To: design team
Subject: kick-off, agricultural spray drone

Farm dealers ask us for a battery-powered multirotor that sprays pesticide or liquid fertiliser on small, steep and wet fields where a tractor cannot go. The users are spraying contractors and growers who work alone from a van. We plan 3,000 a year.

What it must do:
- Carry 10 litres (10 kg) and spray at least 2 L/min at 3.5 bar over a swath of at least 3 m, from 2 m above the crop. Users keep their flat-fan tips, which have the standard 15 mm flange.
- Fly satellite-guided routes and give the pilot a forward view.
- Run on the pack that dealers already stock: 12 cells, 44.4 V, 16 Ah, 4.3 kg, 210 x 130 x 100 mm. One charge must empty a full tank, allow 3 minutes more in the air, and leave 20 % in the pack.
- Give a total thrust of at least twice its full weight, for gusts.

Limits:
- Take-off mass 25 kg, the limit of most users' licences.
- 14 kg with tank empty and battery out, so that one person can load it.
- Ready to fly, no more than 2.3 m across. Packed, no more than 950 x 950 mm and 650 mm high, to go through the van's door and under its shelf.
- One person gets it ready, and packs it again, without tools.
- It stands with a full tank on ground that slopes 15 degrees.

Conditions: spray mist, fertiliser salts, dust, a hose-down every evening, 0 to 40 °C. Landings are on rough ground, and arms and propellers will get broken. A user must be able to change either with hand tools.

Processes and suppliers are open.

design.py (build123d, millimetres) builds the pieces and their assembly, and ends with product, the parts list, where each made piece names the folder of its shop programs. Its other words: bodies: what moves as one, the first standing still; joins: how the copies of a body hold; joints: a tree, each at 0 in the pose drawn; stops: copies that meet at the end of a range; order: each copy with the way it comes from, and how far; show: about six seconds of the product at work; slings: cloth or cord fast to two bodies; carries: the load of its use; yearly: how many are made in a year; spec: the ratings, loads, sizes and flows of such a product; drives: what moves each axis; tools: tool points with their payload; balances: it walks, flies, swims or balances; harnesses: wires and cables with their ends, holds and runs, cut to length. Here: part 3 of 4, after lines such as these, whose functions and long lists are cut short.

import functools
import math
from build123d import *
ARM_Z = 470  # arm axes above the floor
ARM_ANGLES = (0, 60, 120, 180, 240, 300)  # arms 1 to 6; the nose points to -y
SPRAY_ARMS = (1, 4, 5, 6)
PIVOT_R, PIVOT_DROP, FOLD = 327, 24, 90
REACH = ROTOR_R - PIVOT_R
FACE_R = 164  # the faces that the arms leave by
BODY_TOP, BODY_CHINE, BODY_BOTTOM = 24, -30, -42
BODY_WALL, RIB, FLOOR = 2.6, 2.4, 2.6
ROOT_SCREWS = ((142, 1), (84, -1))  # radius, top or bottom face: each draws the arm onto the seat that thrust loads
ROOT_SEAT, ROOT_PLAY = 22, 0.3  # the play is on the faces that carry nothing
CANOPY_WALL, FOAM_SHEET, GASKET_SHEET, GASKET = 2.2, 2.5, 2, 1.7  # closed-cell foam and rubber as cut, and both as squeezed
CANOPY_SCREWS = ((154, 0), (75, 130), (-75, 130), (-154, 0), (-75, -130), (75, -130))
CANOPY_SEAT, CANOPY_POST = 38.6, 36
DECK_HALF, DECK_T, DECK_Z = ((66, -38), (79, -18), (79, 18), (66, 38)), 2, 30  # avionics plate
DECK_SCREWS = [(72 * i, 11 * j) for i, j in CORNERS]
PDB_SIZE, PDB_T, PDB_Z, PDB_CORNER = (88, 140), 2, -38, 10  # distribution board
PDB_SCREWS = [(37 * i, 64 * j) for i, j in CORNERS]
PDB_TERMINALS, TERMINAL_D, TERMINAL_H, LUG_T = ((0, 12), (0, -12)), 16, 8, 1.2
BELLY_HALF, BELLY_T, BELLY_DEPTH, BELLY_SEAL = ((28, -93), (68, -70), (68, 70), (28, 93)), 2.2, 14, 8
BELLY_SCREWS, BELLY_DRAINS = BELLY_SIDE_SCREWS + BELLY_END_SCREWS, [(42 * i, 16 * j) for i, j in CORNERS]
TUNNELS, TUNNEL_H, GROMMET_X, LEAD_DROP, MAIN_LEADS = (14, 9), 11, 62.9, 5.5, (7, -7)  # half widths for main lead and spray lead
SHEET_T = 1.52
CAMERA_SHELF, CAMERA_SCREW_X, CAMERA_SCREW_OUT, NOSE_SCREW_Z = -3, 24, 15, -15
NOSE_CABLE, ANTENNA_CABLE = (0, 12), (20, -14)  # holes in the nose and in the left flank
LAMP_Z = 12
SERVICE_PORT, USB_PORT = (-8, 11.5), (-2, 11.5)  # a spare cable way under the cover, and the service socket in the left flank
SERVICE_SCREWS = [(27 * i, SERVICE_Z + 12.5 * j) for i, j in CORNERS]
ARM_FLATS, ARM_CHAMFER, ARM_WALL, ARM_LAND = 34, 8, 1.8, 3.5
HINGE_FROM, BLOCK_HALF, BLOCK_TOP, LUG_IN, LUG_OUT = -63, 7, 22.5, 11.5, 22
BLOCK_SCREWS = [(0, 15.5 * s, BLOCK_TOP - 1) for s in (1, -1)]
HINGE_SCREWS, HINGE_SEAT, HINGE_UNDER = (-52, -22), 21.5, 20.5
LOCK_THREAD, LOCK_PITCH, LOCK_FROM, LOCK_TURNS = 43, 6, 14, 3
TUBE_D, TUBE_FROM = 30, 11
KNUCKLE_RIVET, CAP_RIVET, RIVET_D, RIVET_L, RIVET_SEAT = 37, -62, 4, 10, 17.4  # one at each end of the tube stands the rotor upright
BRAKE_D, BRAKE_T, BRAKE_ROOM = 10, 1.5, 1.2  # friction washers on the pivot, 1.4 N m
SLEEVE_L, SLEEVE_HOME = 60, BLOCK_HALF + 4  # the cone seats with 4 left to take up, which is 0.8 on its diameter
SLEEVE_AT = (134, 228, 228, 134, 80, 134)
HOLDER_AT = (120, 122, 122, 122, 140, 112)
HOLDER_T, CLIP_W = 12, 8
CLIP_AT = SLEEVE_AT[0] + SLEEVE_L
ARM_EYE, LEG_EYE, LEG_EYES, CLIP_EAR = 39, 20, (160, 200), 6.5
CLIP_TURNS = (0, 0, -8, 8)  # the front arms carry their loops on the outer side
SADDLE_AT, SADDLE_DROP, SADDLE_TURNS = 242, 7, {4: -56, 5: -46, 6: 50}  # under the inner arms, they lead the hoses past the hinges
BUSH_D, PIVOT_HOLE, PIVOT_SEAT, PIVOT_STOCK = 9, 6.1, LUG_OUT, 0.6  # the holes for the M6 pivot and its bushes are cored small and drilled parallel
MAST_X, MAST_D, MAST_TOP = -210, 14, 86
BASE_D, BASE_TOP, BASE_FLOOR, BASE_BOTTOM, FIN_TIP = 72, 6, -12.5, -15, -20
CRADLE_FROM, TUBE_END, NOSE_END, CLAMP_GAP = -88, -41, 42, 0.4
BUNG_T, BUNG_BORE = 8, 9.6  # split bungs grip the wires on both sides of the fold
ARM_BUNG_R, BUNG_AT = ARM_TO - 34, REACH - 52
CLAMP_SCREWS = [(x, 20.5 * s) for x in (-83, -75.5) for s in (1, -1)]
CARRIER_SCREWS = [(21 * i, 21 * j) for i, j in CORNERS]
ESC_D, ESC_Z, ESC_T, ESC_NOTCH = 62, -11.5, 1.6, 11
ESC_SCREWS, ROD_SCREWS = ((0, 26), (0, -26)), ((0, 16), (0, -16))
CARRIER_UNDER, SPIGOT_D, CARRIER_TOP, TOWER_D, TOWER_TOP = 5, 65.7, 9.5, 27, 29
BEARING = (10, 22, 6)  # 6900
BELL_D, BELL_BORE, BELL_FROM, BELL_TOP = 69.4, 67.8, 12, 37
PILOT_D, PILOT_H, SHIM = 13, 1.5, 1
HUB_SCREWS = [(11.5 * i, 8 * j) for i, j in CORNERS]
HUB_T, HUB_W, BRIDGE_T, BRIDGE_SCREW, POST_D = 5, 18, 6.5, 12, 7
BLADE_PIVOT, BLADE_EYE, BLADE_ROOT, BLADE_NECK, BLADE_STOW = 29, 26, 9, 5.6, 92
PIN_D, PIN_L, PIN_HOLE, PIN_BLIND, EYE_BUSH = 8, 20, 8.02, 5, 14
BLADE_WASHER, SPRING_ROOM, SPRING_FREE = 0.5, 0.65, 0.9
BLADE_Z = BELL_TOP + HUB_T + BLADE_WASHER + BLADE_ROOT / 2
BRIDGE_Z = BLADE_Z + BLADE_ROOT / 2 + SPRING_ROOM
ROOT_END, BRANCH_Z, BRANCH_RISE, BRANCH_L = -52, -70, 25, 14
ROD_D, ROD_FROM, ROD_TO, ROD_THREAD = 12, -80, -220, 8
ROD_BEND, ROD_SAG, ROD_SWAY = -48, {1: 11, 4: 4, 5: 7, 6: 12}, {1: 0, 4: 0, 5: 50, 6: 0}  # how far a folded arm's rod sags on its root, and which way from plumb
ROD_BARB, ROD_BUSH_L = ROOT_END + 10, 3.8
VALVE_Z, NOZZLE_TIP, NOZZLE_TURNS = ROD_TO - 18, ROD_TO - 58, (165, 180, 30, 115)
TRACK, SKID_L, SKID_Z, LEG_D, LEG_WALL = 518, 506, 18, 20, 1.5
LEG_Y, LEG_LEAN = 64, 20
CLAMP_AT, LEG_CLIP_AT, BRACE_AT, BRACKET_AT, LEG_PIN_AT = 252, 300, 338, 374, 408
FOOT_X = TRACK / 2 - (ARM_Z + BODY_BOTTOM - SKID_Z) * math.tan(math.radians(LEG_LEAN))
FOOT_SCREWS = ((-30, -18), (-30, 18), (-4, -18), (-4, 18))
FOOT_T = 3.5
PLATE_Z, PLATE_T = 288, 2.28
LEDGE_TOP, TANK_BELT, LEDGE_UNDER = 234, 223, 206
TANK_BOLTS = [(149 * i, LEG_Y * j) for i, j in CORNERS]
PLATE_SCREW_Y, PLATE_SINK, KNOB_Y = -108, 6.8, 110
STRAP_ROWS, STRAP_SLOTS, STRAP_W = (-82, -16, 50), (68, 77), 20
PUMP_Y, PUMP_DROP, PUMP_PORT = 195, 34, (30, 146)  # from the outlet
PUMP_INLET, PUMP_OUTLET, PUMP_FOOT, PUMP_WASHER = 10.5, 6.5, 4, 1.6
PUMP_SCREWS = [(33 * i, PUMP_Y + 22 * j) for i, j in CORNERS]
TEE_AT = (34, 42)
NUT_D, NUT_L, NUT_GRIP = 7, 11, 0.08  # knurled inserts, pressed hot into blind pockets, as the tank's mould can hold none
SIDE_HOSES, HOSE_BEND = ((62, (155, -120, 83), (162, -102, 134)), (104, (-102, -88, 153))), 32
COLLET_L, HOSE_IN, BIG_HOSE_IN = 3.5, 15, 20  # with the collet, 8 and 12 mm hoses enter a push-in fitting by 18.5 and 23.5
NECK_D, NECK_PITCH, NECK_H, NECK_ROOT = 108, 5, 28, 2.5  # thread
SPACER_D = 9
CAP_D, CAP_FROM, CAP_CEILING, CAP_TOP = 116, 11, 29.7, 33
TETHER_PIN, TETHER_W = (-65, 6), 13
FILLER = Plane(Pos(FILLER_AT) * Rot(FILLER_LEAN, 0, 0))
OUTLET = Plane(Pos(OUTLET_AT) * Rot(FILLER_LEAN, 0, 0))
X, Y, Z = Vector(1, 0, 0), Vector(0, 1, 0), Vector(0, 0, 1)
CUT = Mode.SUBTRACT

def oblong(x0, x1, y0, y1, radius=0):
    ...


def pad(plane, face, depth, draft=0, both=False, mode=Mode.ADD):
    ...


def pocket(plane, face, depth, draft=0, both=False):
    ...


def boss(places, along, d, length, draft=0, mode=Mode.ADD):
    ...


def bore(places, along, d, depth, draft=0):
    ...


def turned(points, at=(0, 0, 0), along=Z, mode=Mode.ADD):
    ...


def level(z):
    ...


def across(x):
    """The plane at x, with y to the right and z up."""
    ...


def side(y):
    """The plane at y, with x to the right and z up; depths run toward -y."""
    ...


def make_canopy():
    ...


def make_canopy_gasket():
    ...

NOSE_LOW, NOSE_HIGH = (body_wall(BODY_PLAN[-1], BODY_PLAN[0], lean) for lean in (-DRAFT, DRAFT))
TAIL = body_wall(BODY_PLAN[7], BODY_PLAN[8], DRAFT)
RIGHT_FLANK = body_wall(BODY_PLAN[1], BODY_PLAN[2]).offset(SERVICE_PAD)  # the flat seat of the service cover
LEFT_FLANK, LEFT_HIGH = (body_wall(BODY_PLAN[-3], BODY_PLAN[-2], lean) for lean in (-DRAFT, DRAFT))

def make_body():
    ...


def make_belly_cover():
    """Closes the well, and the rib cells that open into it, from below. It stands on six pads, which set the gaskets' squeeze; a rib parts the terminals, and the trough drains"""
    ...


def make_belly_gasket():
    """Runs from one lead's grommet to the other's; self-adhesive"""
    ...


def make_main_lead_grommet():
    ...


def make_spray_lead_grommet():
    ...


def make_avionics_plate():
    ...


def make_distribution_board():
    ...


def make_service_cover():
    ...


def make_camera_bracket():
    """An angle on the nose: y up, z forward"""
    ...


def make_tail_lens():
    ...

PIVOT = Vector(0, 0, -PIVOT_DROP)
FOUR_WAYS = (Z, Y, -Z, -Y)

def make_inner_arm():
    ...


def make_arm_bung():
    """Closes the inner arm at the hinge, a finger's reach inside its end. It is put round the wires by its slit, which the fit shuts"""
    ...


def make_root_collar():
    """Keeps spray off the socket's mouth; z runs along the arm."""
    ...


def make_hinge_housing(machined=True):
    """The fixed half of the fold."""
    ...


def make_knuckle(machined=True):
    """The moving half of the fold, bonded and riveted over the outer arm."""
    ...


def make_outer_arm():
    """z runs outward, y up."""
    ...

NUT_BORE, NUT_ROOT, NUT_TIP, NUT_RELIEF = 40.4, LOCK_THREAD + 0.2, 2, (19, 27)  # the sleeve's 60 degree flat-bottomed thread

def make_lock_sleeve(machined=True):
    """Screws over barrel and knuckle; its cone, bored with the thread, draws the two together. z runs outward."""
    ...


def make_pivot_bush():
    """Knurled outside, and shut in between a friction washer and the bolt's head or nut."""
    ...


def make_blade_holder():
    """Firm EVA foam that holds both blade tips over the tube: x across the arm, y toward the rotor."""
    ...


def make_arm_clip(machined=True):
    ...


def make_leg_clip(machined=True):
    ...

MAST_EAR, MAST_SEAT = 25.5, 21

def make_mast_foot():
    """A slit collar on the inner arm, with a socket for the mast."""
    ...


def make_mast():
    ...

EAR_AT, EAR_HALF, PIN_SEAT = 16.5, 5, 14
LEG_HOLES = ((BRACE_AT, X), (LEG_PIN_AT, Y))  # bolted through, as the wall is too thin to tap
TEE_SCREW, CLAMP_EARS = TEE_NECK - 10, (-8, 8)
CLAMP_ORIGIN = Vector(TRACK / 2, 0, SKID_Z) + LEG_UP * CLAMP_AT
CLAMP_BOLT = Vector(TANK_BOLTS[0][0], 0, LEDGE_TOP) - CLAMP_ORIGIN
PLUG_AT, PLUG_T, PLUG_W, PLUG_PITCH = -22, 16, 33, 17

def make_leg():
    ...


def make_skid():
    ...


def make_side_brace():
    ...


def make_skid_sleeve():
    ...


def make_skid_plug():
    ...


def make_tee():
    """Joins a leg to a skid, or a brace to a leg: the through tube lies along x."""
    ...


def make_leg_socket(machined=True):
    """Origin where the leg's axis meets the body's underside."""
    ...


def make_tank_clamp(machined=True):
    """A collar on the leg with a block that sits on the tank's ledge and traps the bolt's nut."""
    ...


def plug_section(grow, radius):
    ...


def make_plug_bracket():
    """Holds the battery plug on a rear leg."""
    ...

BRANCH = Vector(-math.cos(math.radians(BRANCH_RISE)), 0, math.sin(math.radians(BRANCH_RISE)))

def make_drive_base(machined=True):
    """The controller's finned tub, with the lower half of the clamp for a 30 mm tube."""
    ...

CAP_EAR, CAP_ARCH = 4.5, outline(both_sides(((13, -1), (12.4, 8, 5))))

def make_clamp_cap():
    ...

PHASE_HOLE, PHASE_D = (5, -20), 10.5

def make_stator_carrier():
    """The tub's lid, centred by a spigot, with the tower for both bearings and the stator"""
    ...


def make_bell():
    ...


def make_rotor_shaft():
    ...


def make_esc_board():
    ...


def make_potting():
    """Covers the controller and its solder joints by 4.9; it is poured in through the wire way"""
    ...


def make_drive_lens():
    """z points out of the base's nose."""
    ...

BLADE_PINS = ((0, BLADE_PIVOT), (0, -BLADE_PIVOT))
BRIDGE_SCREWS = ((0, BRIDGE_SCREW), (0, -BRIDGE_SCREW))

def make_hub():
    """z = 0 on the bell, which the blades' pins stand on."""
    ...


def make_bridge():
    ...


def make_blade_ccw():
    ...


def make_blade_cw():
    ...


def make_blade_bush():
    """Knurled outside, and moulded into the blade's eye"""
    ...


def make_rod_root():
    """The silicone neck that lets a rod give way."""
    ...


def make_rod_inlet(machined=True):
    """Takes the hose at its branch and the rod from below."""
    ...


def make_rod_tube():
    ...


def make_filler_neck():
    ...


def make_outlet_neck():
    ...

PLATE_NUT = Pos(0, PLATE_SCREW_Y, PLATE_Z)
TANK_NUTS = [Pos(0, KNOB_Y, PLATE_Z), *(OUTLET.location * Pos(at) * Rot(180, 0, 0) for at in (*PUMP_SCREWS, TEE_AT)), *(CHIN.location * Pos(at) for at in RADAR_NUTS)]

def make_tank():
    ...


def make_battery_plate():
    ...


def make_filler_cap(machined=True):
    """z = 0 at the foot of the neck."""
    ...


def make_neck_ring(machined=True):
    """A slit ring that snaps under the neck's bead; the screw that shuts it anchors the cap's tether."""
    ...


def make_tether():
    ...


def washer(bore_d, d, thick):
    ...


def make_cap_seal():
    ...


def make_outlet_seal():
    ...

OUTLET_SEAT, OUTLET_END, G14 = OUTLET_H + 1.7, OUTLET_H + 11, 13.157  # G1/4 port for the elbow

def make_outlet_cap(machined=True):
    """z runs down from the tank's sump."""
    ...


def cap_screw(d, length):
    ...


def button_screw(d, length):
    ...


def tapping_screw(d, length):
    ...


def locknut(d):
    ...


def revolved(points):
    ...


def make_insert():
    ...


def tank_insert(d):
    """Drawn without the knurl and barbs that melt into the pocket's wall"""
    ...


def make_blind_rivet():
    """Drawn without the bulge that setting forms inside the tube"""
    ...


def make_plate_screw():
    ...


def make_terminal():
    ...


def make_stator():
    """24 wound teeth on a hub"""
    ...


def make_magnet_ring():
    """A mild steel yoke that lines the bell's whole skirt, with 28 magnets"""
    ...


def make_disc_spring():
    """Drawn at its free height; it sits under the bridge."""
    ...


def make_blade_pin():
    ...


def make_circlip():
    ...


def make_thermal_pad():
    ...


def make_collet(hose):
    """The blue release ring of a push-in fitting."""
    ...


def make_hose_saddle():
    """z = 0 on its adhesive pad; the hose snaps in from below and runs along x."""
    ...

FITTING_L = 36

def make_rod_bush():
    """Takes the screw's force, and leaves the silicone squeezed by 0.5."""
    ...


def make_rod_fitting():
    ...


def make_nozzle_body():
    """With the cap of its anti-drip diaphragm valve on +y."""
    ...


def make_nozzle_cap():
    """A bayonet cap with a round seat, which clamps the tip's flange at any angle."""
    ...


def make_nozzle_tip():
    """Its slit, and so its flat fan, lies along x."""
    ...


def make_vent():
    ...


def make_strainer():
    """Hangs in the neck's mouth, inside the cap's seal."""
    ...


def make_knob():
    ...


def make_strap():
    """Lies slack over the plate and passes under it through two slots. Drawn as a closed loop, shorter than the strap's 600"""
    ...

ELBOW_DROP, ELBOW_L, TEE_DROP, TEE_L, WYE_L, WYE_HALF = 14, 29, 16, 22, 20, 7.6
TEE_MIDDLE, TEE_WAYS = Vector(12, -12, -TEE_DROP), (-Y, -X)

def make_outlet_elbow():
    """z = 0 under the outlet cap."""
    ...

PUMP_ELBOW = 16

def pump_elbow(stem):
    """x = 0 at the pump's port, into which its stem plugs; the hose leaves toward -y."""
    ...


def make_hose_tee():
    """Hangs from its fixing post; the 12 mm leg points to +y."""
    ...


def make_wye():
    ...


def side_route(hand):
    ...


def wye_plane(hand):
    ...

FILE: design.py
def side_hose(hand):
    """From the tee to the wye that it carries, in place: 0 is the right one."""
    route = side_route(hand)
    with BuildPart() as hose:
        with BuildLine():
            FilletPolyline(*route[:-1], wye_plane(hand).from_local_coords(Z * (HOSE_IN - WYE_L)), radius=HOSE_BEND)
        with BuildSketch(Plane(route[0], z_dir=route[1] - route[0])):
            Circle(4)
            Circle(2.5, mode=CUT)
        sweep()
    return hose.part


METER_L, METER_CHAMBER, METER_STEM = 53, 22, COLLET_L + BIG_HOSE_IN


def make_flow_meter():
    """From the pump's elbow toward -y, where it has a push-in port with its collet for 12 mm hose."""
    with BuildPart() as meter:
        boss([(0, 0, 0)], -Y, 15, METER_CHAMBER)
        boss([(0, -METER_CHAMBER, -13)], Z, 35, 24)
        boss([Y * -METER_L], Y, 19, METER_L - METER_CHAMBER)
        boss([(0, 0, 0)], Y, 12, METER_STEM)
        bore([Y * METER_STEM], -Y, 6.6, METER_L + METER_STEM)
        bore([Y * -METER_L], Y, 12, BIG_HOSE_IN)
        add(side(-METER_L) * make_collet(12))
    return meter.part


def make_pump():
    """123 x 76 x 60, under the keel, in the outlet's frame."""
    head, z = PUMP_PORT[1], -PUMP_DROP
    with BuildPart() as pump:
        pad(side(head - 16), oblong(-22, 22, z - 22, z + 22, 7), -22)
        pad(side(head + 6), oblong(-26, 26, z - 26, z + 26, 10), -26)
        turned(((0, 32), (25, 32), (25, 96), (25.8, 96), (25.8, 106), (24.8, 107), (0, 107)), (0, head, z), Y)
        boss([(-PUMP_PORT[0], head, z)], X, 16, 2 * PUMP_PORT[0])
        for s in (1, -1):
            pad(level(0), oblong(s * 18, s * 38, PUMP_Y - 32, PUMP_Y + 32, 4), -PUMP_FOOT)
            pad(level(-PUMP_FOOT), oblong(s * 19, s * 24, PUMP_Y - 26, PUMP_Y + 26), PUMP_FOOT - PUMP_DROP)
        bore(PUMP_SCREWS, -Z, 6, PUMP_FOOT)
        bore([(-PUMP_PORT[0], head, z)], X, 5, 2 * PUMP_PORT[0])
        for s, d in ((-1, PUMP_INLET), (1, PUMP_OUTLET)):
            bore([(s * PUMP_PORT[0], head, z)], X * -s, d, 10)
        turned(((0, 14), (4.03, 14), (4.03, 20), (14, 20), (14, 32), (4.03, 32), (4.03, 44), (19, 44), (19, 82), (4.03, 82), (4.03, 92.1), (0, 92.1)), (0, head, z), Y, CUT)
    return pump.part


def make_pump_rotor():
    """Shaft, magnet rotor and the eccentric that strokes the diaphragm"""
    with BuildPart() as rotor:
        turned(((0, 14.05), (4, 14.05), (4, 45), (18, 45), (18, 81), (4, 81), (4, 92.05), (0, 92.05)), (0, PUMP_PORT[1], -PUMP_DROP), Y)
        boss([(1.5, PUMP_PORT[1] + 22, -PUMP_DROP)], Y, 22, 8)
    return rotor.part


CAMERA_W, CAMERA_H, CAMERA_FRONT, CAMERA_LAMP_X = 99, 29, 26, 32.5
CAMERA_AXIS = CAMERA_SHELF + CAMERA_H / 2


def make_camera():
    """In the nose's frame: y up, z forward."""
    with BuildPart() as camera:
        with BuildSketch(level(3)), Locations((0, CAMERA_AXIS)):
            RectangleRounded(CAMERA_W, CAMERA_H, 12)
        extrude(amount=CAMERA_FRONT - 3)
        fillet(camera.edges().group_by(Axis.Z)[-1], 1.5)
        pad(side(CAMERA_SHELF + CAMERA_H), oblong(-26, 26, 3.5, CAMERA_FRONT - 2), -5, 30)
        with BuildSketch(level(CAMERA_FRONT)), Locations((0, CAMERA_AXIS)):
            SlotOverall(CAMERA_W - 9, CAMERA_H - 6)
        extrude(amount=-2, mode=CUT)
        turned(((0, -2), (10, -2), (9.5, 4), (6.5, 4), (6, 2), (0, 3)), (0, CAMERA_AXIS, CAMERA_FRONT))
        bore([(s * CAMERA_SCREW_X, CAMERA_SHELF, CAMERA_SCREW_OUT) for s in (1, -1)], Y, 3, 8)
    return camera.part


def make_camera_lamp():
    return revolved(((0, 0), (8.5, 0), (8.5, 1.2), (5, 2.2), (0, 2.5)))


def make_tail_lamp():
    return revolved(((0, -8), (5, -8), (5, 0), (6, 0), (6, 1.5), (3, 3.5), (0, 3.5)))


def make_grommet():
    return revolved(((1.9, 1.6), (6, 1.6), (7, 0), (5, 0), (5, -BODY_WALL - 0.2), (5.7, -BODY_WALL - 0.2), (4.6, -BODY_WALL - 1.8), (1.9, -BODY_WALL - 1.8)))


def make_phase_grommet():
    r, top = PHASE_D / 2 + 0.2, CARRIER_TOP - CARRIER_UNDER + 0.5
    return revolved(((4.4, -0.8), (r + 1, -0.8), (r + 1, 0), (r, 0), (r, top), (4.4, top)))


def make_service_socket():
    with BuildPart() as socket:
        boss([(0, 0, -0.3)], -Z, 11.9, 7)
        pocket(level(0), oblong(-4.2, 4.2, -1.3, 1.3, 1.2), -6)  # USB-C
    return socket.part


def make_antenna():
    return revolved(((MAST_D / 2 + 0.03, -6), (10, -6), (12, 2), (28, 3, 3), (31.5, 8, 3), (30, 14, 4), (19, 16.5), (18.5, 16), (18, 16.6), (0, 17.5), (0, 4), (MAST_D / 2 + 0.03, 4)))


MODULES = {"Flight controller": (0, 48, 72, 22), "Power module": (-44, 36, 54, 15), "Receiver": (46, 41, 52, 13)}  # x, width, length, height


# JST GH sockets in the modules' ends: module, front (-1) or rear (1), x, z, pins
CONTROLLER, SUPPLY, RADIO = MODULES
SOCKETS = {"M1": (CONTROLLER, 1, 16.5, 6, 2), "M2": (CONTROLLER, 1, 5.5, 6, 2), "M3": (CONTROLLER, 1, -16.5, 6, 2), "M4": (CONTROLLER, -1, -16.5, 6, 2), "M5": (CONTROLLER, -1, -8, 6, 2),
           "M6": (CONTROLLER, -1, 16.5, 6, 2), "spray": (CONTROLLER, -1, 4, 6, 5), "GPS": (CONTROLLER, -1, -14, 15, 6), "USB": (CONTROLLER, -1, 14, 15, 4), "power": (CONTROLLER, 1, -14, 15, 3),
           "LED": (CONTROLLER, 1, 0, 15, 3), "RC": (CONTROLLER, 1, 14, 15, 4), "5 V": (SUPPLY, 1, 0, 7, 3), "12 V": (SUPPLY, 1, -10, 7, 2),
           "link": (RADIO, 1, -6, 6, 4), "radio supply": (RADIO, 1, 8, 6, 2), "video": (RADIO, -1, -10, 6, 5)}


def module(name):
    _, width, length, height = MODULES[name]
    with BuildPart() as case:
        with BuildSketch():
            RectangleRounded(width, length, 3)
        extrude(amount=height)
        chamfer(case.edges().group_by(Axis.Z)[-1], 0.8)
        for owner, end, x, z, pins in SOCKETS.values():
            half = (pins + 1) * 1.25 / 2 + 0.2
            if owner == name:
                pocket(side(end * length / 2), oblong(x - half, x + half, z - 2.3, z + 2.3), end * 3.2)
    return case.part


def make_battery_plug():
    with BuildPart() as plug:
        pad(side(-10), plug_section(0, 1), -32)
        pocket(side(22), plug_section(-1.2, 1), 14)
        boss([(PLUG_AT, 8, s * PLUG_PITCH / 2) for s in (1, -1)], Y, 10, 13)
    return plug.part


# ================= Where everything stands =================
def facing(at, way):
    """A place whose z points the given way: a screw's head, a nut's crown."""
    return Plane(Vector(at), z_dir=Vector(way)).location


def each(frames, *places):
    return [frame * place for frame in frames for place in places]


ARMS = range(1, 7)
FLIP = Rot(180, 0, 0)
ALONG_ARM = across(0).location
BODY = Pos(0, 0, ARM_Z)
ROOTS = [BODY * Rot(0, 0, a) for a in ARM_ANGLES]
HINGES = each(ROOTS, Pos(PIVOT_R, 0, 0))
OUTERS = each(HINGES, Pos(PIVOT) * Rot(0, FOLD, 0) * Pos(-PIVOT))
DRIVES = each(OUTERS, Pos(REACH, 0, 0))
ROD_ROOTS = [DRIVES[k - 1] for k in SPRAY_ARMS]
ROD_NECKS = {k: Pos(0, 0, ROD_BEND) * Rot(0, 0, ROD_SWAY[k]) for k in SPRAY_ARMS}
RODS = [DRIVES[k - 1] * neck * Rot(0, -ROD_SAG[k], 0) * neck.inverse() for k, neck in ROD_NECKS.items()]

NOZZLES = [rod_at * Rot(0, 0, turn) for rod_at, turn in zip(RODS, NOZZLE_TURNS)]
SPRAY_TIPS = [rod_at * Rot(0, 0, -ARM_ANGLES[k - 1]) for rod_at, k in zip(RODS, SPRAY_ARMS)]  # with the arms open, every fan lies across the line of flight
BRANCHES = each(RODS, facing(Z * BRANCH_Z + BRANCH * BRANCH_L, BRANCH))
BLADES = [Pos(0, s * BLADE_PIVOT, BLADE_Z) * Rot(0, 0, s * (90 + BLADE_STOW)) for s in (1, -1)]
BEARINGS = each(DRIVES, Pos(0, 0, CARRIER_UNDER), Pos(0, 0, TOWER_TOP - BEARING[2]))
SIDES = [Rot(0, 0, a) for a in (0, 180)]
LEG_PLANES = each(SIDES, Pos(TRACK / 2, 0, SKID_Z) * Rot(0, -LEG_LEAN, 0))
FORE_AFT = (Pos(0, -LEG_Y, 0), Pos(0, LEG_Y, 0))
LEGS = each(LEG_PLANES, *FORE_AFT)  # right front, right rear, left rear, left front
LEG_BOLTS = each(LEGS, *(facing(Z * z, way) for z, way in ((0, X), *LEG_HOLES)))  # skid, brace and socket of each leg
FEET = each(each(SIDES, *FORE_AFT), Pos(FOOT_X, 0, ARM_Z + BODY_BOTTOM))
CLAMPS = each(each(SIDES, *FORE_AFT), Pos(CLAMP_ORIGIN))
SKIDS = each(LEG_PLANES, Rot(90, 0, 0))
SKID_ENDS = each(SKIDS, Pos(0, 0, SKID_L / 2 - 3), FLIP * Pos(0, 0, SKID_L / 2 - 3))
SKID_TEES = each(LEG_PLANES, *(Pos(0, s * LEG_Y, 0) * Rot(0, 0, 90 * s) for s in (-1, 1)))
BRACE_TEES = each(LEG_PLANES, *(Plane((0, s * LEG_Y, BRACE_AT), x_dir=-Z, z_dir=Y * -s).location for s in (-1, 1)))
PLUG_BRACKET = LEGS[1] * Pos(0, 0, BRACKET_AT)
LEG_CLIPS = [LEGS[k] * Pos(0, 0, LEG_CLIP_AT) * Rot(0, 0, turn) for k, turn in ((0, 90), (3, -90))]
ARM_CLIPS = [OUTERS[k - 1] * Plane((CLIP_AT, 0, 0), x_dir=-Z, z_dir=X).location * Rot(0, 0, turn) for k, turn in zip(SPRAY_ARMS, CLIP_TURNS)]
SADDLES = {k: ROOTS[k - 1] * Pos(SADDLE_AT, 0, -ARM_FLATS / 2) * Rot(0, 0, turn) for k, turn in SADDLE_TURNS.items()}
MAST = BODY * Pos(MAST_X, 0, 0)
EARS = [*each(SKID_TEES + BRACE_TEES, Pos(EAR_AT, 0, TEE_SCREW)), *each(LEGS, *(Pos(EAR_AT, 0, CLAMP_AT + z) for z in CLAMP_EARS)),
        *(PLUG_BRACKET * Pos(EAR_AT, 0, z) for z in CLAMP_EARS), MAST * Pos(0, -MAST_EAR, 0) * Rot(-90, 0, 0),
        *(clip * Pos(d / 2 + CLIP_EAR, 0, CLIP_W / 2) for clips, d in ((LEG_CLIPS, LEG_D), (ARM_CLIPS, TUBE_D)) for clip in clips)]
NOSE, STERN, SERVICE = (BODY * wall.location for wall in (NOSE_LOW, TAIL, RIGHT_FLANK))
USB_SOCKET = BODY * LEFT_HIGH.location * Pos(USB_PORT)
GROMMETS = [BODY * wall.location * Pos(at) for wall, at in ((LEFT_FLANK, ANTENNA_CABLE), (NOSE_HIGH, NOSE_CABLE))]
BELLY_EXITS = [BODY * turn * Pos(0, 0, BODY_BOTTOM) * across(GROMMET_X).location for turn in SIDES]
NOSE_INSIDE = -BODY_WALL - 0.3
TERMINALS = [BODY * Pos(x, y, PDB_Z) * FLIP for x, y in PDB_TERMINALS]
DECK = BODY * Pos(0, 0, DECK_Z + DECK_T)
NECK, SUMP = FILLER.location, OUTLET.location
OUTLET_ELBOW = SUMP * Pos(0, 0, -OUTLET_END) * Rot(0, 0, 144)
PUMP_ELBOWS = [SUMP * Pos(s * PUMP_PORT[0], PUMP_PORT[1], -PUMP_DROP) * Rot(-rise, 90 - 90 * s, 0) for s, rise in ((1, 16), (-1, -4.5))]
METER = PUMP_ELBOWS[1] * Pos(PUMP_ELBOW, -ELBOW_L - COLLET_L, 0)
HOSE_TEE = SUMP * Pos(TEE_AT)
WYES = [wye_plane(hand).location for hand in (0, 1)]
COLLETS_8 = [*each(BRANCHES, Pos(0, 0, FITTING_L)), *(HOSE_TEE * facing(TEE_MIDDLE + way * TEE_L, way) for way in TEE_WAYS),
             *each(WYES, facing((0, 0, -WYE_L), -Z), Pos(WYE_HALF, 0, WYE_L), Pos(-WYE_HALF, 0, WYE_L))]
COLLETS_12 = [OUTLET_ELBOW * facing((ELBOW_L, 0, -ELBOW_DROP), X), PUMP_ELBOWS[0] * facing((PUMP_ELBOW, -ELBOW_L, 0), -Y), HOSE_TEE * facing(TEE_MIDDLE + Y * ELBOW_L, Y),
              PUMP_ELBOWS[1] * facing((PUMP_ELBOW, -ELBOW_L, 0), -Y)]
BLOCK_INSERTS = each(HINGES, *(Pos(at) for at in BLOCK_SCREWS))
INSERTS = [*(BODY * Pos(x, y, CANOPY_POST) for x, y in CANOPY_SCREWS), *(BODY * Pos(x, y, DECK_Z) for x, y in DECK_SCREWS), *each(FEET, *(Pos(at) * FLIP for at in FOOT_SCREWS))]
HINGE_HEADS = [facing(X * x + way * (HINGE_UNDER if (x, way) == (HINGE_SCREWS[1], -Z) else HINGE_SEAT), way) for x in HINGE_SCREWS for way in FOUR_WAYS]


def wound(travel):
    """The degrees by which a lock sleeve turns over so many millimetres."""
    return travel / LOCK_PITCH * 360


def copies(piece, places):
    return [place * piece for place in places]


if __name__ == "__main__":
    assembly = Compound(children=[
        BODY * make_body(),  # Body-1
        BODY * make_canopy(),  # Canopy-1
        BODY * Pos(0, 0, BODY_TOP) * make_canopy_gasket(),  # Canopy gasket-1
        *copies(button_screw(3, 8), [BODY * Pos(x, y, CANOPY_SEAT) for x, y in CANOPY_SCREWS]),  # Canopy screw
        *copies(make_insert(), INSERTS),  # Insert
        BODY * Pos(0, 0, BODY_BOTTOM) * make_belly_cover(),  # Belly cover-1
        *copies(make_belly_gasket(), each([BODY * Pos(0, 0, BODY_BOTTOM)], Pos(0, 0, -FOAM_SHEET), FLIP)),  # Belly gasket
        *copies(tapping_screw(2.9, 13), [BODY * Pos(x, y, BODY_BOTTOM - GASKET - BELLY_T) * FLIP for x, y in BELLY_SCREWS]),  # Belly screw
        BODY * Pos(0, 0, PDB_Z) * make_distribution_board(),  # Distribution board-1
        *copies(tapping_screw(2.9, 9.5), [BODY * Pos(x, y, PDB_Z) * FLIP for x, y in PDB_SCREWS]),  # Board screw
        *copies(make_terminal(), TERMINALS),  # Power terminal
        *copies(button_screw(6, 8), each(TERMINALS, Pos(0, 0, TERMINAL_H + LUG_T))),  # Terminal screw
        BODY * Pos(0, 0, DECK_Z) * make_avionics_plate(),  # Avionics plate-1
        *copies(button_screw(3, 8), [DECK * Pos(at) for at in DECK_SCREWS]),  # Deck screw
        DECK * Pos(MODULES["Flight controller"][0], 0) * module("Flight controller"),  # Flight controller-1
        DECK * Pos(MODULES["Power module"][0], 0) * module("Power module"),  # Power module-1
        DECK * Pos(MODULES["Receiver"][0], 0) * module("Receiver"),  # Receiver-1
        SERVICE * make_service_cover(),  # Service cover-1
        *copies(tapping_screw(2.2, 6.5), [SERVICE * Pos(x, y, SHEET_T) for x, y in SERVICE_SCREWS]),  # Service screw
        USB_SOCKET * make_service_socket(),  # Service socket-1
        *copies(make_grommet(), GROMMETS),  # Grommet
        BELLY_EXITS[0] * make_main_lead_grommet(),  # Main lead grommet-1
        BELLY_EXITS[1] * make_spray_lead_grommet(),  # Spray lead grommet-1
        NOSE * make_camera_bracket(),  # Camera bracket-1
        NOSE * make_camera(),  # Camera-1
        *copies(make_camera_lamp(), [NOSE * Pos(s * CAMERA_LAMP_X, CAMERA_AXIS, CAMERA_FRONT - 2) for s in (1, -1)]),  # Camera lamp
        *copies(button_screw(3, 8), [NOSE * facing((s * CAMERA_SCREW_X, CAMERA_SHELF - SHEET_T, CAMERA_SCREW_OUT), -Y) for s in (1, -1)]),  # Camera screw
        *copies(button_screw(3, 10), [NOSE * Pos(s * CAMERA_SCREW_X, NOSE_SCREW_Z, SHEET_T) for s in (1, -1)]),  # Nose screw
        *copies(locknut(3), [NOSE * Pos(s * CAMERA_SCREW_X, NOSE_SCREW_Z, NOSE_INSIDE) * FLIP for s in (1, -1)]),  # Nose nut
        STERN * Pos(0, LAMP_Z) * make_tail_lamp(),  # Tail lamp-1
        STERN * Pos(0, LAMP_Z) * make_tail_lens(),  # Tail lens-1
        MAST * make_mast_foot(),  # Mast foot-1
        MAST * make_mast(),  # Mast-1
        MAST * Pos(0, 0, MAST_TOP) * make_antenna(),  # Satellite antenna-1
        *copies(make_inner_arm(), ROOTS),  # Inner arm
        *copies(make_root_collar(), each(ROOTS, Pos(FACE_R, 0, 0) * ALONG_ARM)),  # Root collar
        *copies(button_screw(3, 8), each(ROOTS, *(facing((r, 0, way * ROOT_SEAT), Z * way) for r, way in ROOT_SCREWS))),  # Root screw
        *copies(make_hinge_housing(), HINGES),  # Hinge housing
        *copies(button_screw(3, 8), each(HINGES, *HINGE_HEADS)),  # Hinge screw
        *copies(make_insert(), BLOCK_INSERTS),  # Block insert
        *copies(button_screw(3, 6), BLOCK_INSERTS),  # Block screw
        *copies(make_pivot_bush(), each(HINGES, *(facing(PIVOT + Y * s * PIVOT_SEAT, Y * -s) for s in (1, -1)))),  # Pivot bush
        *copies(cap_screw(6, 55), each(HINGES, facing(PIVOT - Y * PIVOT_SEAT, -Y))),  # Pivot bolt
        *copies(locknut(6), each(HINGES, facing(PIVOT + Y * PIVOT_SEAT, Y))),  # Pivot nut
        *copies(make_knuckle(), OUTERS),  # Knuckle
        *copies(washer(6.3, BRAKE_D, BRAKE_T), each(HINGES, *(facing(PIVOT + Y * s * (LUG_IN - BRAKE_ROOM), Y * s) for s in (1, -1)))),  # Friction washer
        *copies(make_outer_arm(), each(OUTERS, ALONG_ARM)),  # Outer arm
        *copies(make_blind_rivet(), each(OUTERS, Pos(KNUCKLE_RIVET, 0, -RIVET_SEAT) * FLIP, Pos(REACH + CAP_RIVET, 0, RIVET_SEAT))),  # Arm rivet
        *copies(make_lock_sleeve(), [at * Pos(x, 0, 0) * ALONG_ARM * Rot(0, 0, wound(x - SLEEVE_HOME)) for at, x in zip(OUTERS, SLEEVE_AT)]),  # Lock sleeve
        *copies(make_blade_holder(), [at * Pos(x, 0, 0) * ALONG_ARM for at, x in zip(OUTERS, HOLDER_AT)]),  # Blade holder
        *copies(make_arm_clip(), ARM_CLIPS),  # Arm clip
        *copies(make_hose_saddle(), SADDLES.values()),  # Hose saddle
        *copies(washer(BUNG_BORE, TUBE_D - 2.4, BUNG_T), each(OUTERS, across(BUNG_AT - BUNG_T / 2).location)),  # Cable bung
        *copies(make_arm_bung(), each(ROOTS, across(ARM_BUNG_R - BUNG_T / 2).location)),  # Arm bung
        *copies(make_drive_base(), DRIVES),  # Drive base
        *copies(make_clamp_cap(), DRIVES),  # Clamp cap
        *copies(cap_screw(3, 12), each(DRIVES, *(Pos(x, y, CAP_EAR) for x, y in CLAMP_SCREWS))),  # Clamp screw
        *copies(make_drive_lens(), each(DRIVES, across(NOSE_END).location)),  # Drive lens
        *copies(make_thermal_pad(), each(DRIVES, Pos(0, 0, BASE_FLOOR))),  # Thermal pad
        *copies(make_esc_board(), each(DRIVES, Pos(0, 0, ESC_Z))),  # Motor controller
        *copies(button_screw(3, 8), each(DRIVES, *(Pos(x, y, ESC_Z + ESC_T) for x, y in ESC_SCREWS))),  # Controller screw
        *copies(make_potting(), DRIVES),  # Potting
        *copies(make_stator_carrier(), DRIVES),  # Stator carrier
        *copies(cap_screw(3, 25), each(DRIVES, *(Pos(x, y, BASE_BOTTOM) * FLIP for x, y in CARRIER_SCREWS))),  # Carrier screw
        *copies(make_phase_grommet(), each(DRIVES, Pos(*PHASE_HOLE, CARRIER_UNDER))),  # Phase grommet
        *copies(make_stator(), DRIVES),  # Stator
        *copies(washer(14.4, *BEARING[1:]), BEARINGS),  # Bearing outer ring
        *copies(washer(BEARING[0], 13.8, BEARING[2]), BEARINGS),  # Bearing inner ring
        *copies(make_bell(), DRIVES),  # Bell
        *copies(washer(10.1, 13.5, SHIM), each(DRIVES, Pos(0, 0, TOWER_TOP))),  # Shim
        *copies(make_magnet_ring(), DRIVES),  # Magnet ring
        *copies(make_rotor_shaft(), DRIVES),  # Rotor shaft
        *copies(make_circlip(), each(DRIVES, Pos(0, 0, CARRIER_UNDER - 1.05))),  # Circlip
        *copies(make_hub(), each(DRIVES, Pos(0, 0, BELL_TOP))),  # Hub
        *copies(cap_screw(3, 10), each(DRIVES, *(Pos(x, y, BELL_TOP + HUB_T) for x, y in HUB_SCREWS))),  # Hub screw
        *copies(make_blade_pin(), each(DRIVES, *(Pos(x, y, BELL_TOP) for x, y in BLADE_PINS))),  # Blade pin
        *copies(washer(PIN_D + 0.2, 16, BLADE_WASHER), each(DRIVES, *(Pos(x, y, BELL_TOP + HUB_T) for x, y in BLADE_PINS))),  # Blade washer
        *copies(make_disc_spring(), each(DRIVES, *(Pos(x, y, BLADE_Z + BLADE_ROOT / 2) for x, y in BLADE_PINS))),  # Disc spring
        *copies(make_blade_ccw(), each(DRIVES[0::2], *BLADES)),  # Blade CCW
        *copies(make_blade_cw(), each(DRIVES[1::2], *BLADES)),  # Blade CW
        *copies(make_blade_bush(), each(DRIVES, *BLADES)),  # Blade bush
        *copies(make_bridge(), each(DRIVES, Pos(0, 0, BRIDGE_Z))),  # Bridge
        *copies(button_screw(4, 16), each(DRIVES, *(Pos(x, y, BRIDGE_Z + BRIDGE_T) for x, y in BRIDGE_SCREWS))),  # Bridge screw
        *copies(make_rod_root(), ROD_ROOTS),  # Rod root
        *copies(make_rod_bush(), each(ROD_ROOTS, *(Pos(x, y, FIN_TIP) * FLIP for x, y in ROD_SCREWS))),  # Rod bush
        *copies(cap_screw(3, 10), each(ROD_ROOTS, *(Pos(x, y, FIN_TIP - ROD_BUSH_L) * FLIP for x, y in ROD_SCREWS))),  # Rod screw
        *copies(make_rod_inlet(), RODS),  # Rod inlet
        *copies(make_rod_fitting(), BRANCHES),  # Rod fitting
        *copies(make_rod_tube(), RODS),  # Rod tube
        *copies(make_nozzle_body(), NOZZLES),  # Nozzle body
        *copies(make_nozzle_cap(), NOZZLES),  # Nozzle cap
        *copies(make_nozzle_tip(), SPRAY_TIPS),  # Nozzle tip
        *copies(make_leg_socket(), FEET),  # Leg socket
        *copies(button_screw(3, 8), each(FEET, *(Pos(x, y, -FOOT_T) * FLIP for x, y in FOOT_SCREWS))),  # Socket screw
        *copies(make_leg(), LEGS),  # Leg
        *copies(button_screw(3, 35), each(LEG_BOLTS, Pos(0, 0, PIN_SEAT))),  # Leg screw
        *copies(locknut(3), each(LEG_BOLTS, FLIP * Pos(0, 0, PIN_SEAT))),  # Leg nut
        *copies(make_tee(), SKID_TEES + BRACE_TEES),  # Tee
        *copies(make_side_brace(), each(LEG_PLANES, Pos(0, 0, BRACE_AT) * Rot(90, 0, 0))),  # Side brace
        *copies(make_skid(), SKIDS),  # Skid
        *copies(make_skid_sleeve(), each(SKID_ENDS, FLIP)),  # Skid sleeve
        *copies(make_skid_plug(), SKID_ENDS),  # Skid plug
        *copies(make_tank_clamp(), CLAMPS),  # Tank clamp
        *copies(cap_screw(3, 16), each(EARS, facing(Y * -EAR_HALF, -Y))),  # Ear screw
        *copies(locknut(3), each(EARS, facing(Y * EAR_HALF, Y))),  # Ear nut
        *copies(make_leg_clip(), LEG_CLIPS),  # Leg clip
        PLUG_BRACKET * make_plug_bracket(),  # Plug bracket-1
        PLUG_BRACKET * make_battery_plug(),  # Battery plug-1
        Pos() * make_tank(),  # Tank-1
        *copies(tank_insert(4), TANK_NUTS),  # Tank insert
        PLATE_NUT * tank_insert(3),  # Plate insert-1
        *copies(washer(6.4, SPACER_D, LEDGE_TOP - LEDGE_UNDER), [Pos(x, y, LEDGE_UNDER) for x, y in TANK_BOLTS]),  # Tank spacer
        *copies(washer(6.4, 18, 1.6), [Pos(x, y, LEDGE_UNDER) * FLIP for x, y in TANK_BOLTS]),  # Tank washer
        *copies(button_screw(6, 45), [Pos(x, y, LEDGE_UNDER - 1.6) * FLIP for x, y in TANK_BOLTS]),  # Tank bolt
        *copies(locknut(6), each(CLAMPS, Pos(CLAMP_BOLT + Z * 4))),  # Tank nut
        Pos(0, 0, PLATE_Z) * make_battery_plate(),  # Battery plate-1
        Pos(0, PLATE_SCREW_Y, PLATE_Z + PLATE_T - 0.04) * make_plate_screw(),  # Plate screw-1
        Pos(0, KNOB_Y, PLATE_Z + PLATE_T) * make_knob(),  # Thumb screw-1
        *copies(make_strap(), [Pos(0, y, PLATE_Z) for y in STRAP_ROWS[::2]]),  # Battery strap
        NECK * make_filler_neck(),  # Filler neck-1
        SUMP * FLIP * make_outlet_neck(),  # Outlet neck-1
        NECK * make_neck_ring(),  # Neck ring-1
        NECK * make_strainer(),  # Strainer-1
        NECK * Pos(0, 0, CAP_CEILING - FOAM_SHEET) * make_cap_seal(),  # Cap seal-1
        NECK * make_filler_cap(),  # Filler cap-1
        NECK * make_tether(),  # Tether-1
        NECK * make_vent(),  # Vent-1
        NECK * facing((-TETHER_W / 2 - 3.1, *TETHER_PIN), -X) * cap_screw(3, 25),  # Tether screw-1
        NECK * facing((TETHER_W / 2 + 3.1, *TETHER_PIN), X) * locknut(3),  # Tether nut-1
        SUMP * FLIP * make_outlet_cap(),  # Outlet cap-1
        SUMP * Pos(0, 0, -OUTLET_SEAT) * make_outlet_seal(),  # Outlet seal-1
        OUTLET_ELBOW * make_outlet_elbow(),  # Outlet elbow-1
        SUMP * make_pump(),  # Pump-1
        SUMP * make_pump_rotor(),  # Pump rotor-1
        *copies(washer(4.3, 12, PUMP_WASHER), [SUMP * Pos(x, y, -PUMP_FOOT) * FLIP for x, y in PUMP_SCREWS]),  # Pump washer
        *copies(cap_screw(4, 12), [SUMP * Pos(x, y, -PUMP_FOOT - PUMP_WASHER) * FLIP for x, y in PUMP_SCREWS]),  # Pump screw
        PUMP_ELBOWS[0] * pump_elbow(PUMP_OUTLET),  # Pump outlet elbow-1
        PUMP_ELBOWS[1] * pump_elbow(PUMP_INLET),  # Pump inlet elbow-1
        METER * make_flow_meter(),  # Flow meter-1
        HOSE_TEE * make_hose_tee(),  # Hose tee-1
        HOSE_TEE * Pos(0, 0, -TEE_DROP - 3) * FLIP * cap_screw(4, 25),  # Hose tee screw-1
        Pos() * side_hose(0),  # Right hose-1
        Pos() * side_hose(1),  # Left hose-1
        *copies(make_wye(), WYES),  # Hose wye
        *copies(make_collet(8), COLLETS_8),  # Small collet
        *copies(make_collet(12), COLLETS_12),  # Large collet
    ])


# ================= The product =================
def point(frame, at=(0, 0, 0)):
    return [round(v, 3) for v in (frame * Pos(Vector(at))).position]


def way(frame, direction):
    return [round(v, 5) for v in (frame * Pos(Vector(direction))).position - frame.position]


def of(name, k, count=1):
    """The copies of a piece that belong to the kth arm, leg or side."""
    return [f"{name}-{(k - 1) * count + n}" for n in range(1, count + 1)]


def kit(k, *pieces):
    """The same for several pieces, each a name or (name, count)."""
    return [copy for piece in pieces for copy in (of(piece, k) if isinstance(piece, str) else of(piece[0], k, piece[1]))]


def thread(male, d, pitch, start, end):
    return {"male": male, "d": d, "pitch": pitch, "from": list(Vector(start)), "to": list(Vector(end))}


def made(material, finish, **more):
    return {"material": material, "finish": finish, **more}


def bought(name, finish=None, grams=None, material=None, **more):
    return {"bought": name, **{k: v for k, v in (("finish", finish), ("grams", grams), ("material", material)) if v}, **more}


def blades_of(k):
    return of("Blade CCW" if k % 2 else "Blade CW", (k + 1) // 2, 2)


BLACK, ANODISED, STEEL = "#1d1e21 plastic", "#202226 anodised aluminium", "stainless steel"
NYLON, ALLOY, DIECAST = "PA6-GF30", "aluminium 6061-T6", "aluminium A380"
MOTOR = "frameless brushless outrunner motor 6215, 180 rpm/V, 44.4 V 2200 W"
PUMP = "diaphragm pump with brushless motor and controller, 44.4 V 60 W, 5 L/min, 3.5 bar"
CAMERA = "pilot's camera with two LED lamps, 12 V 6 W"
NOZZLE = "anti-drip nozzle with bayonet cap and 110-015 flat fan tip"
PUSH_IN = "push-in hose fitting"
PIECES = {
    "Body": made(NYLON, BLACK),
    "Canopy": made("PC-ABS", "#0a64e6 glossy plastic"),
    "Canopy gasket": made("foam", "black foam"),
    "Belly cover": made(NYLON, BLACK),
    "Belly gasket": made("foam", "black foam"),
    "Main lead grommet": made("rubber EPDM", "black rubber"),
    "Spray lead grommet": made("rubber EPDM", "black rubber"),
    "Distribution board": made("FR4", "green"),
    "Avionics plate": made("phenolic laminate", BLACK),
    "Service cover": made("aluminium 5052-H32", "#55585c anodised aluminium"),
    "Camera bracket": made("aluminium 5052-H32", ANODISED),
    "Tail lens": made("PC", "clear"),
    "Mast foot": made(NYLON, BLACK),
    "Mast": made(ALLOY, ANODISED),
    "Inner arm": made(ALLOY, "#34373d anodised aluminium"),
    "Arm bung": made("rubber EPDM", "black rubber"),
    "Root collar": made("rubber EPDM", "#26272a rubber"),
    "Hinge housing": made(NYLON, "#2c2e33 plastic"),
    "Pivot bush": made("brass C360", "brass"),
    "Knuckle": made(NYLON, BLACK, threads=[thread(True, LOCK_THREAD, LOCK_PITCH, X * LOCK_FROM, X * (LOCK_FROM + LOCK_TURNS * LOCK_PITCH))]),
    "Lock sleeve": made(NYLON, BLACK, threads=[thread(False, LOCK_THREAD, LOCK_PITCH, (0, 0, 0), Z * NUT_RELIEF[0])]),
    "Blade holder": made("foam", "#45474a foam"),
    "Arm clip": made("PA6", BLACK),
    "Leg clip": made("PA6", BLACK),
    "Drive base": made(DIECAST, "black paint"),
    "Clamp cap": made(DIECAST, "black paint"),
    "Drive lens": made("PC", "clear"),
    "Motor controller": made("FR4", "green"),
    "Stator carrier": made(ALLOY, ANODISED),
    "Bell": made(ALLOY, ANODISED),
    "Rotor shaft": made("stainless steel 303", STEEL),
    "Hub": made(ALLOY, ANODISED),
    "Bridge": made(ALLOY, ANODISED),
    "Blade CCW": made(NYLON, "#262327 plastic"),
    "Blade CW": made(NYLON, "#262327 plastic"),
    "Rod root": made("silicone", "#303135 rubber"),
    "Rod inlet": made("acetal (POM)", BLACK, threads=[thread(False, ROD_D, 1, Z * (ROD_FROM - ROD_THREAD), Z * (ROD_FROM + 2))]),
    "Rod tube": made(ALLOY, ANODISED, threads=[thread(True, ROD_D, 1, Z * z, Z * (z + s * ROD_THREAD)) for z, s in ((ROD_FROM, -1), (ROD_TO, 1))]),
    "Leg socket": made(NYLON, BLACK),
    "Leg": made(ALLOY, ANODISED),
    "Tee": made(NYLON, BLACK),
    "Side brace": made(ALLOY, ANODISED),
    "Skid": made(ALLOY, ANODISED),
    "Skid sleeve": made("foam", "#2a2b2e foam"),
    "Skid plug": made("TPE", "black rubber"),
    "Tank clamp": made(NYLON, BLACK),
    "Plug bracket": made(NYLON, BLACK),
    "Tank": made("HDPE", "#f1f0ee plastic"),  # 11.3 L to the brim
    "Filler neck": made("HDPE", "#f1f0ee plastic"),
    "Outlet neck": made("HDPE", "#f1f0ee plastic"),
    "Battery plate": made("aluminium 5052-H32", "#34353a anodised aluminium"),
    "Neck ring": made("PP", BLACK),
    "Cap seal": made("foam", "black foam"),
    "Filler cap": made("PP", "#2a2a2d plastic"),
    "Tether": made("TPE", "#303135 rubber"),
    "Outlet cap": made("PP", BLACK),
    "Outlet seal": made("rubber EPDM", "black rubber"),
    "Outer arm": bought("carbon fibre tube 30 x 27, cut to length and drilled", "#222023 glossy plastic", 68, "carbon fibre"),
    "Arm rivet": bought(f"sealed blind rivet ISO 16585 {RIVET_D} x {RIVET_L}", "blackened steel", 1.2, "stainless steel 304"),  # for a grip of 3 to 5
    "Friction washer": bought("polyurethane washer 6.3 x 10 x 1.5, 90 Shore A", "black rubber", 0.1, "TPU"),
    "Potting": bought("clear self-bonding two-part silicone potting compound", "clear", 15, "silicone"),
    "Stator": bought(MOTOR, "copper", 225),
    "Magnet ring": bought(MOTOR, "steel", 62),
    "Bearing outer ring": bought("BEARING 6900"),  # sealed both sides, and set with retaining compound, as the warm seat loses its grip
    "Bearing inner ring": bought("BEARING 6900"),
    "Circlip": bought("circlip DIN 471 10 x 1", "blackened steel", 0.4, "spring steel", flexible=True),
    "Disc spring": bought("disc spring DIN 2093 C 16 x 8.2 x 0.4", STEEL, 0.5, "stainless spring steel 301", flexible=True),
    "Shim": bought("spacer ring 10 x 13.5 x 1", STEEL, 0.5),  # picked in steps of 0.05 to leave 0.05 to 0.1 of end play
    "Thermal pad": bought("self-adhesive acrylic thermal pad 30 x 40 x 1.25", "grey rubber", 3, "acrylic rubber"),
    "Flight controller": bought("agricultural flight controller with gyroscopes, accelerometers and barometer, 5 V 3 W", ANODISED, 87),
    "Power module": bought("power module 44.4 V to 5 V 3 A and 12 V 2 A, fused", ANODISED, 41),
    "Receiver": bought("radio and video receiver 2.4 GHz, 12 V 3 W", "#3c4250 plastic", 20),
    "Satellite antenna": bought("satellite antenna with compass, 5 V 0.5 W", "white plastic", 45),
    "Camera": bought(CAMERA, BLACK, 62,
                     threads=[thread(False, 3, 0.5, (s * CAMERA_SCREW_X, CAMERA_SHELF, CAMERA_SCREW_OUT), (s * CAMERA_SCREW_X, CAMERA_SHELF + 8, CAMERA_SCREW_OUT)) for s in (1, -1)]),
    "Camera lamp": bought(CAMERA, "#f3e6c8 plastic", 2),
    "Tail lamp": bought("status LED lamp, 10 mm panel, 5 V 0.5 W", "white plastic", 4),

    "Service socket": bought("sealed USB-C panel socket 12 mm with lead, 5 V", BLACK, 4),
    "Cable bung": bought("split rubber cable bung 27.6 x 9.6", "black rubber", 4, "rubber EPDM"),
    "Grommet": bought("split rubber grommet 10 x 4", "black rubber", 0.6, "rubber EPDM"),
    "Phase grommet": bought("flanged rubber grommet for a 10.5 hole", "black rubber", 0.3, "rubber EPDM"),
    "Power terminal": bought("solder-on screw terminal M6, tinned brass, 300 A", "tin", 12, "brass C360", threads=[thread(False, 6, 1, Z * TERMINAL_H, Z * 0)]),
    "Battery plug": bought("anti-spark battery plug with two 10 mm contacts, 180 A, 400 A for 10 s", "#f0b418 plastic", 42),
    "Pump": bought(PUMP, BLACK, 300),
    "Pump rotor": bought(PUMP, "steel", 88),
    "Flow meter": bought("turbine flow meter 0.5 to 8 L/min, 5 V 0.1 W", BLACK, 30),
    "Nozzle body": bought(NOZZLE, BLACK, 24, "acetal (POM)", threads=[thread(False, ROD_D, 1, Z * (ROD_TO + ROD_THREAD), Z * (ROD_TO - 1))]),
    "Nozzle cap": bought(NOZZLE, "#0f8a4c plastic", 5, "acetal (POM)"),
    "Nozzle tip": bought(NOZZLE, "#0f8a4c plastic", 1, "acetal (POM)"),
    "Rod fitting": bought(PUSH_IN, BLACK, 9, threads=[thread(True, 10, 1, (0, 0, 0), (0, 0, -6))]),
    "Outlet elbow": bought(PUSH_IN, BLACK, 18, threads=[thread(True, G14, 1.337, (0, 0, 0), (0, 0, 8))]),
    "Pump inlet elbow": bought(PUSH_IN, BLACK, 12),
    "Pump outlet elbow": bought(PUSH_IN, BLACK, 12),
    "Hose saddle": bought("self-adhesive nylon clip for 8 mm hose", BLACK, 0.8),
    "Pump washer": bought("thick washer DIN 7349, 4.3 x 12 x 1.6, stainless", grams=1.2),
    "Hose tee": bought(PUSH_IN, BLACK, 16),
    "Right hose": bought("polyurethane hose 8 x 5, cut to length", "clear", 6, "TPU", tube=8),
    "Left hose": bought("polyurethane hose 8 x 5, cut to length", "clear", 10, "TPU", tube=8),
    "Hose wye": bought(PUSH_IN, BLACK, 11),
    "Small collet": bought(PUSH_IN, "#2f7fe8 plastic", 0.5),
    "Large collet": bought(PUSH_IN, "#2f7fe8 plastic", 0.8),
    "Strainer": bought("filler strainer basket 85, 40 mesh", "white plastic", 20, "PP"),
    "Vent": bought("rubber breather valve for a 6 mm hole", "black rubber", 1, "rubber EPDM"),
    "Battery strap": bought("hook-and-loop battery strap 20 wide, 600 long", "black fabric", 9, "fabric"),
    "Thumb screw": bought("knurled thumb screw M4 x 10", STEEL, 10, threads=[thread(True, 4, 0.7, (0, 0, 0), (0, 0, -10))]),
    **{name: bought(f"blind knurled heat-set insert M{d}", STEEL, 2.4, "stainless steel 316", threads=[thread(False, d, pitch, (0, 0, 0), Z * (1.5 - NUT_L))])
       for name, d, pitch in (("Tank insert", 4, 0.7), ("Plate insert", 3, 0.5))},
    "Tank spacer": bought("spacer tube 9 x 6.4 x 28", "aluminium", 2.4, ALLOY),
    "Rod bush": bought("flanged spacer bush 3.2 x 4.5 x 3", STEEL, 0.5, "stainless steel 304"),
    "Blade pin": bought("hardened dowel pin ISO 8734 8 x 20", STEEL, 7.8, "stainless steel 420"),
    "Blade bush": bought("knurled mould-in bush 8 x 14 x 9", "brass", 8, "phosphor bronze"),
    "Tank washer": bought("large washer ISO 7093 M6", STEEL, 2.8),
    "Insert": bought("INSERT M3x4"),
    "Block insert": bought("INSERT M3x4"),
    "Blade washer": bought("nylon thrust washer 8.2 x 16 x 0.5", "white plastic", 0.1, "PA6"),
    **{name: bought(size, STEEL) for size, names in {
        "ISO7380 M3x8": ["Hinge screw", "Canopy screw", "Deck screw", "Camera screw", "Root screw", "Controller screw", "Socket screw"], "ISO7380 M3x10": ["Nose screw"],
        "ISO7380 M3x35": ["Leg screw"], "ISO10642 M3x8": ["Plate screw"], "ISO7380 M4x16": ["Bridge screw"], "ISO7380 M6x8": ["Terminal screw"], "ISO7380 M6x45": ["Tank bolt"],
        "ISO7380 M3x6": ["Block screw"], "ISO4762 M3x10": ["Hub screw", "Rod screw"], "ISO4762 M3x12": ["Clamp screw"],
        "ISO4762 M3x16": ["Ear screw"], "ISO4762 M3x25": ["Carrier screw", "Tether screw"], "ISO4762 M4x12": ["Pump screw"], "ISO4762 M4x25": ["Hose tee screw"], "ISO4762 M6x55": ["Pivot bolt"],
        "ISO10511 M3": ["Nose nut", "Ear nut", "Leg nut", "Tether nut"], "ISO7040 M6": ["Pivot nut", "Tank nut"],
        "TAPPING 2.9x13": ["Belly screw"], "TAPPING 2.9x9.5": ["Board screw"], "TAPPING 2.2x6.5": ["Service screw"]}.items() for name in names},
}
for name, piece in PIECES.items():
    if "bought" not in piece:
        piece["folder"] = name.lower().replace(" ", "_")

# ---- What moves, and what holds what ----
ROD_GIVE = {1: 29, 4: 25, 5: 18, 6: 18}  # the rods bend so far to pass skid and ground
HOLDER_CLEAR, HOLDER_OFF, BLADE_SWING = 90, 180, (192, 205)
RAISED = {k: {f"lock {k}": wound(HOLDER_AT[k - 1] - HOLDER_CLEAR)} for k in ARMS if SLEEVE_AT[k - 1] < HOLDER_AT[k - 1]}  # a sleeve that lies on its holder
ARM_CLIP_EARS = {k: len(EARS) - len(SPRAY_ARMS) + n for n, k in enumerate(SPRAY_ARMS, 1)}
bodies = {"frame": ["Body-1"], "pump rotor": ["Pump rotor-1"], "cap": ["Filler cap-1", "Cap seal-1", "Vent-1"]}
joints = [{"name": "pump", "type": "hinge", "on": "frame", "moves": "pump rotor", "at": point(SUMP, (0, PUMP_Y, -PUMP_DROP)), "axis": way(SUMP, Y)},
          {"name": "cap", "type": "screw", "on": "frame", "moves": "cap", "at": point(NECK), "axis": way(NECK, Z), "pitch": NECK_PITCH, "range": [0, 1200], "comes_out": True}]
drives = [{"joint": "pump", "by": ["Pump-1", "Pump rotor-1"], "rated": 0.15, "peak": 0.3, "speed": 3000 * 6}]
stops, tank_inserts = [], kit(1, "Plate insert", ("Tank insert", len(TANK_NUTS)))
# Every screw that goes into metal without a locknut takes medium threadlocker; the threads of the nozzle rods take PTFE tape.
joins = [*([insert, "Body-1", "press"] for insert in of("Insert", 1, len(INSERTS))),  # knurled, and melted in
         *([f"{name}-1", "Avionics plate-1", "glue"] for name in MODULES),  # foam tape
         *([terminal, "Distribution board-1", "solder"] for terminal in of("Power terminal", 1, 2)),
         *([f"{name}-1", "Body-1", "glue"] for name in ("Tail lamp", "Tail lens", "Service socket", "Canopy gasket")), *([gasket, "Body-1", "glue"] for gasket in of("Belly gasket", 1, 2)),
         *([grommet, "Body-1", "snap"] for grommet in of("Grommet", 1, 2)),
         ["Mast foot-1", "Inner arm-4", "clamp"], ["Mast-1", "Mast foot-1", "glue"], ["Satellite antenna-1", "Mast-1", "glue"],
         ["Plug bracket-1", "Leg-2", "clamp"], ["Battery plug-1", "Plug bracket-1", "glue"], ["Leg clip-1", "Leg-1", "clamp"], ["Leg clip-2", "Leg-4", "clamp"],
         *([nut, "Tank-1", "press"] for nut in tank_inserts), *([f"Hose saddle-{n}", f"Inner arm-{k}", "glue"] for n, k in enumerate(SADDLES, 1)),
         *([strap, "Battery plate-1", "rests"] for strap in of("Battery strap", 1, 2)),  # threaded through two slots
         ["Filler neck-1", "Tank-1", "weld"], ["Outlet neck-1", "Tank-1", "weld"],
         ["Neck ring-1", "Filler neck-1", "snap"], ["Strainer-1", "Filler neck-1", "rests"], ["Vent-1", "Filler cap-1", "snap"], ["Cap seal-1", "Filler cap-1", "press"],
         # Hoses and stems are held in push-in fittings by a toothed collet, and sealed by an O-ring
         *([f"{hand} hose-1", fitting_copy, "press"] for hand, wye in zip(("Right", "Left"), of("Hose wye", 1, 2)) for fitting_copy in ("Hose tee-1", wye)),
         *([f"Pump {port} elbow-1", "Pump-1", "press"] for port in ("inlet", "outlet")), ["Flow meter-1", "Pump inlet elbow-1", "press"]]
for k in (1, 2, 3, 4):
    skid, brace = (f"{name}-{(k + 1) // 2}" for name in ("Skid", "Side brace"))
    joins += [[f"Tee-{k}", f"Leg-{k}", "clamp"], [f"Tee-{k + 4}", brace, "clamp"], [f"Tank clamp-{k}", f"Leg-{k}", "clamp"], [f"Skid sleeve-{k}", skid, "press"], [f"Skid plug-{k}", skid, "press"]]
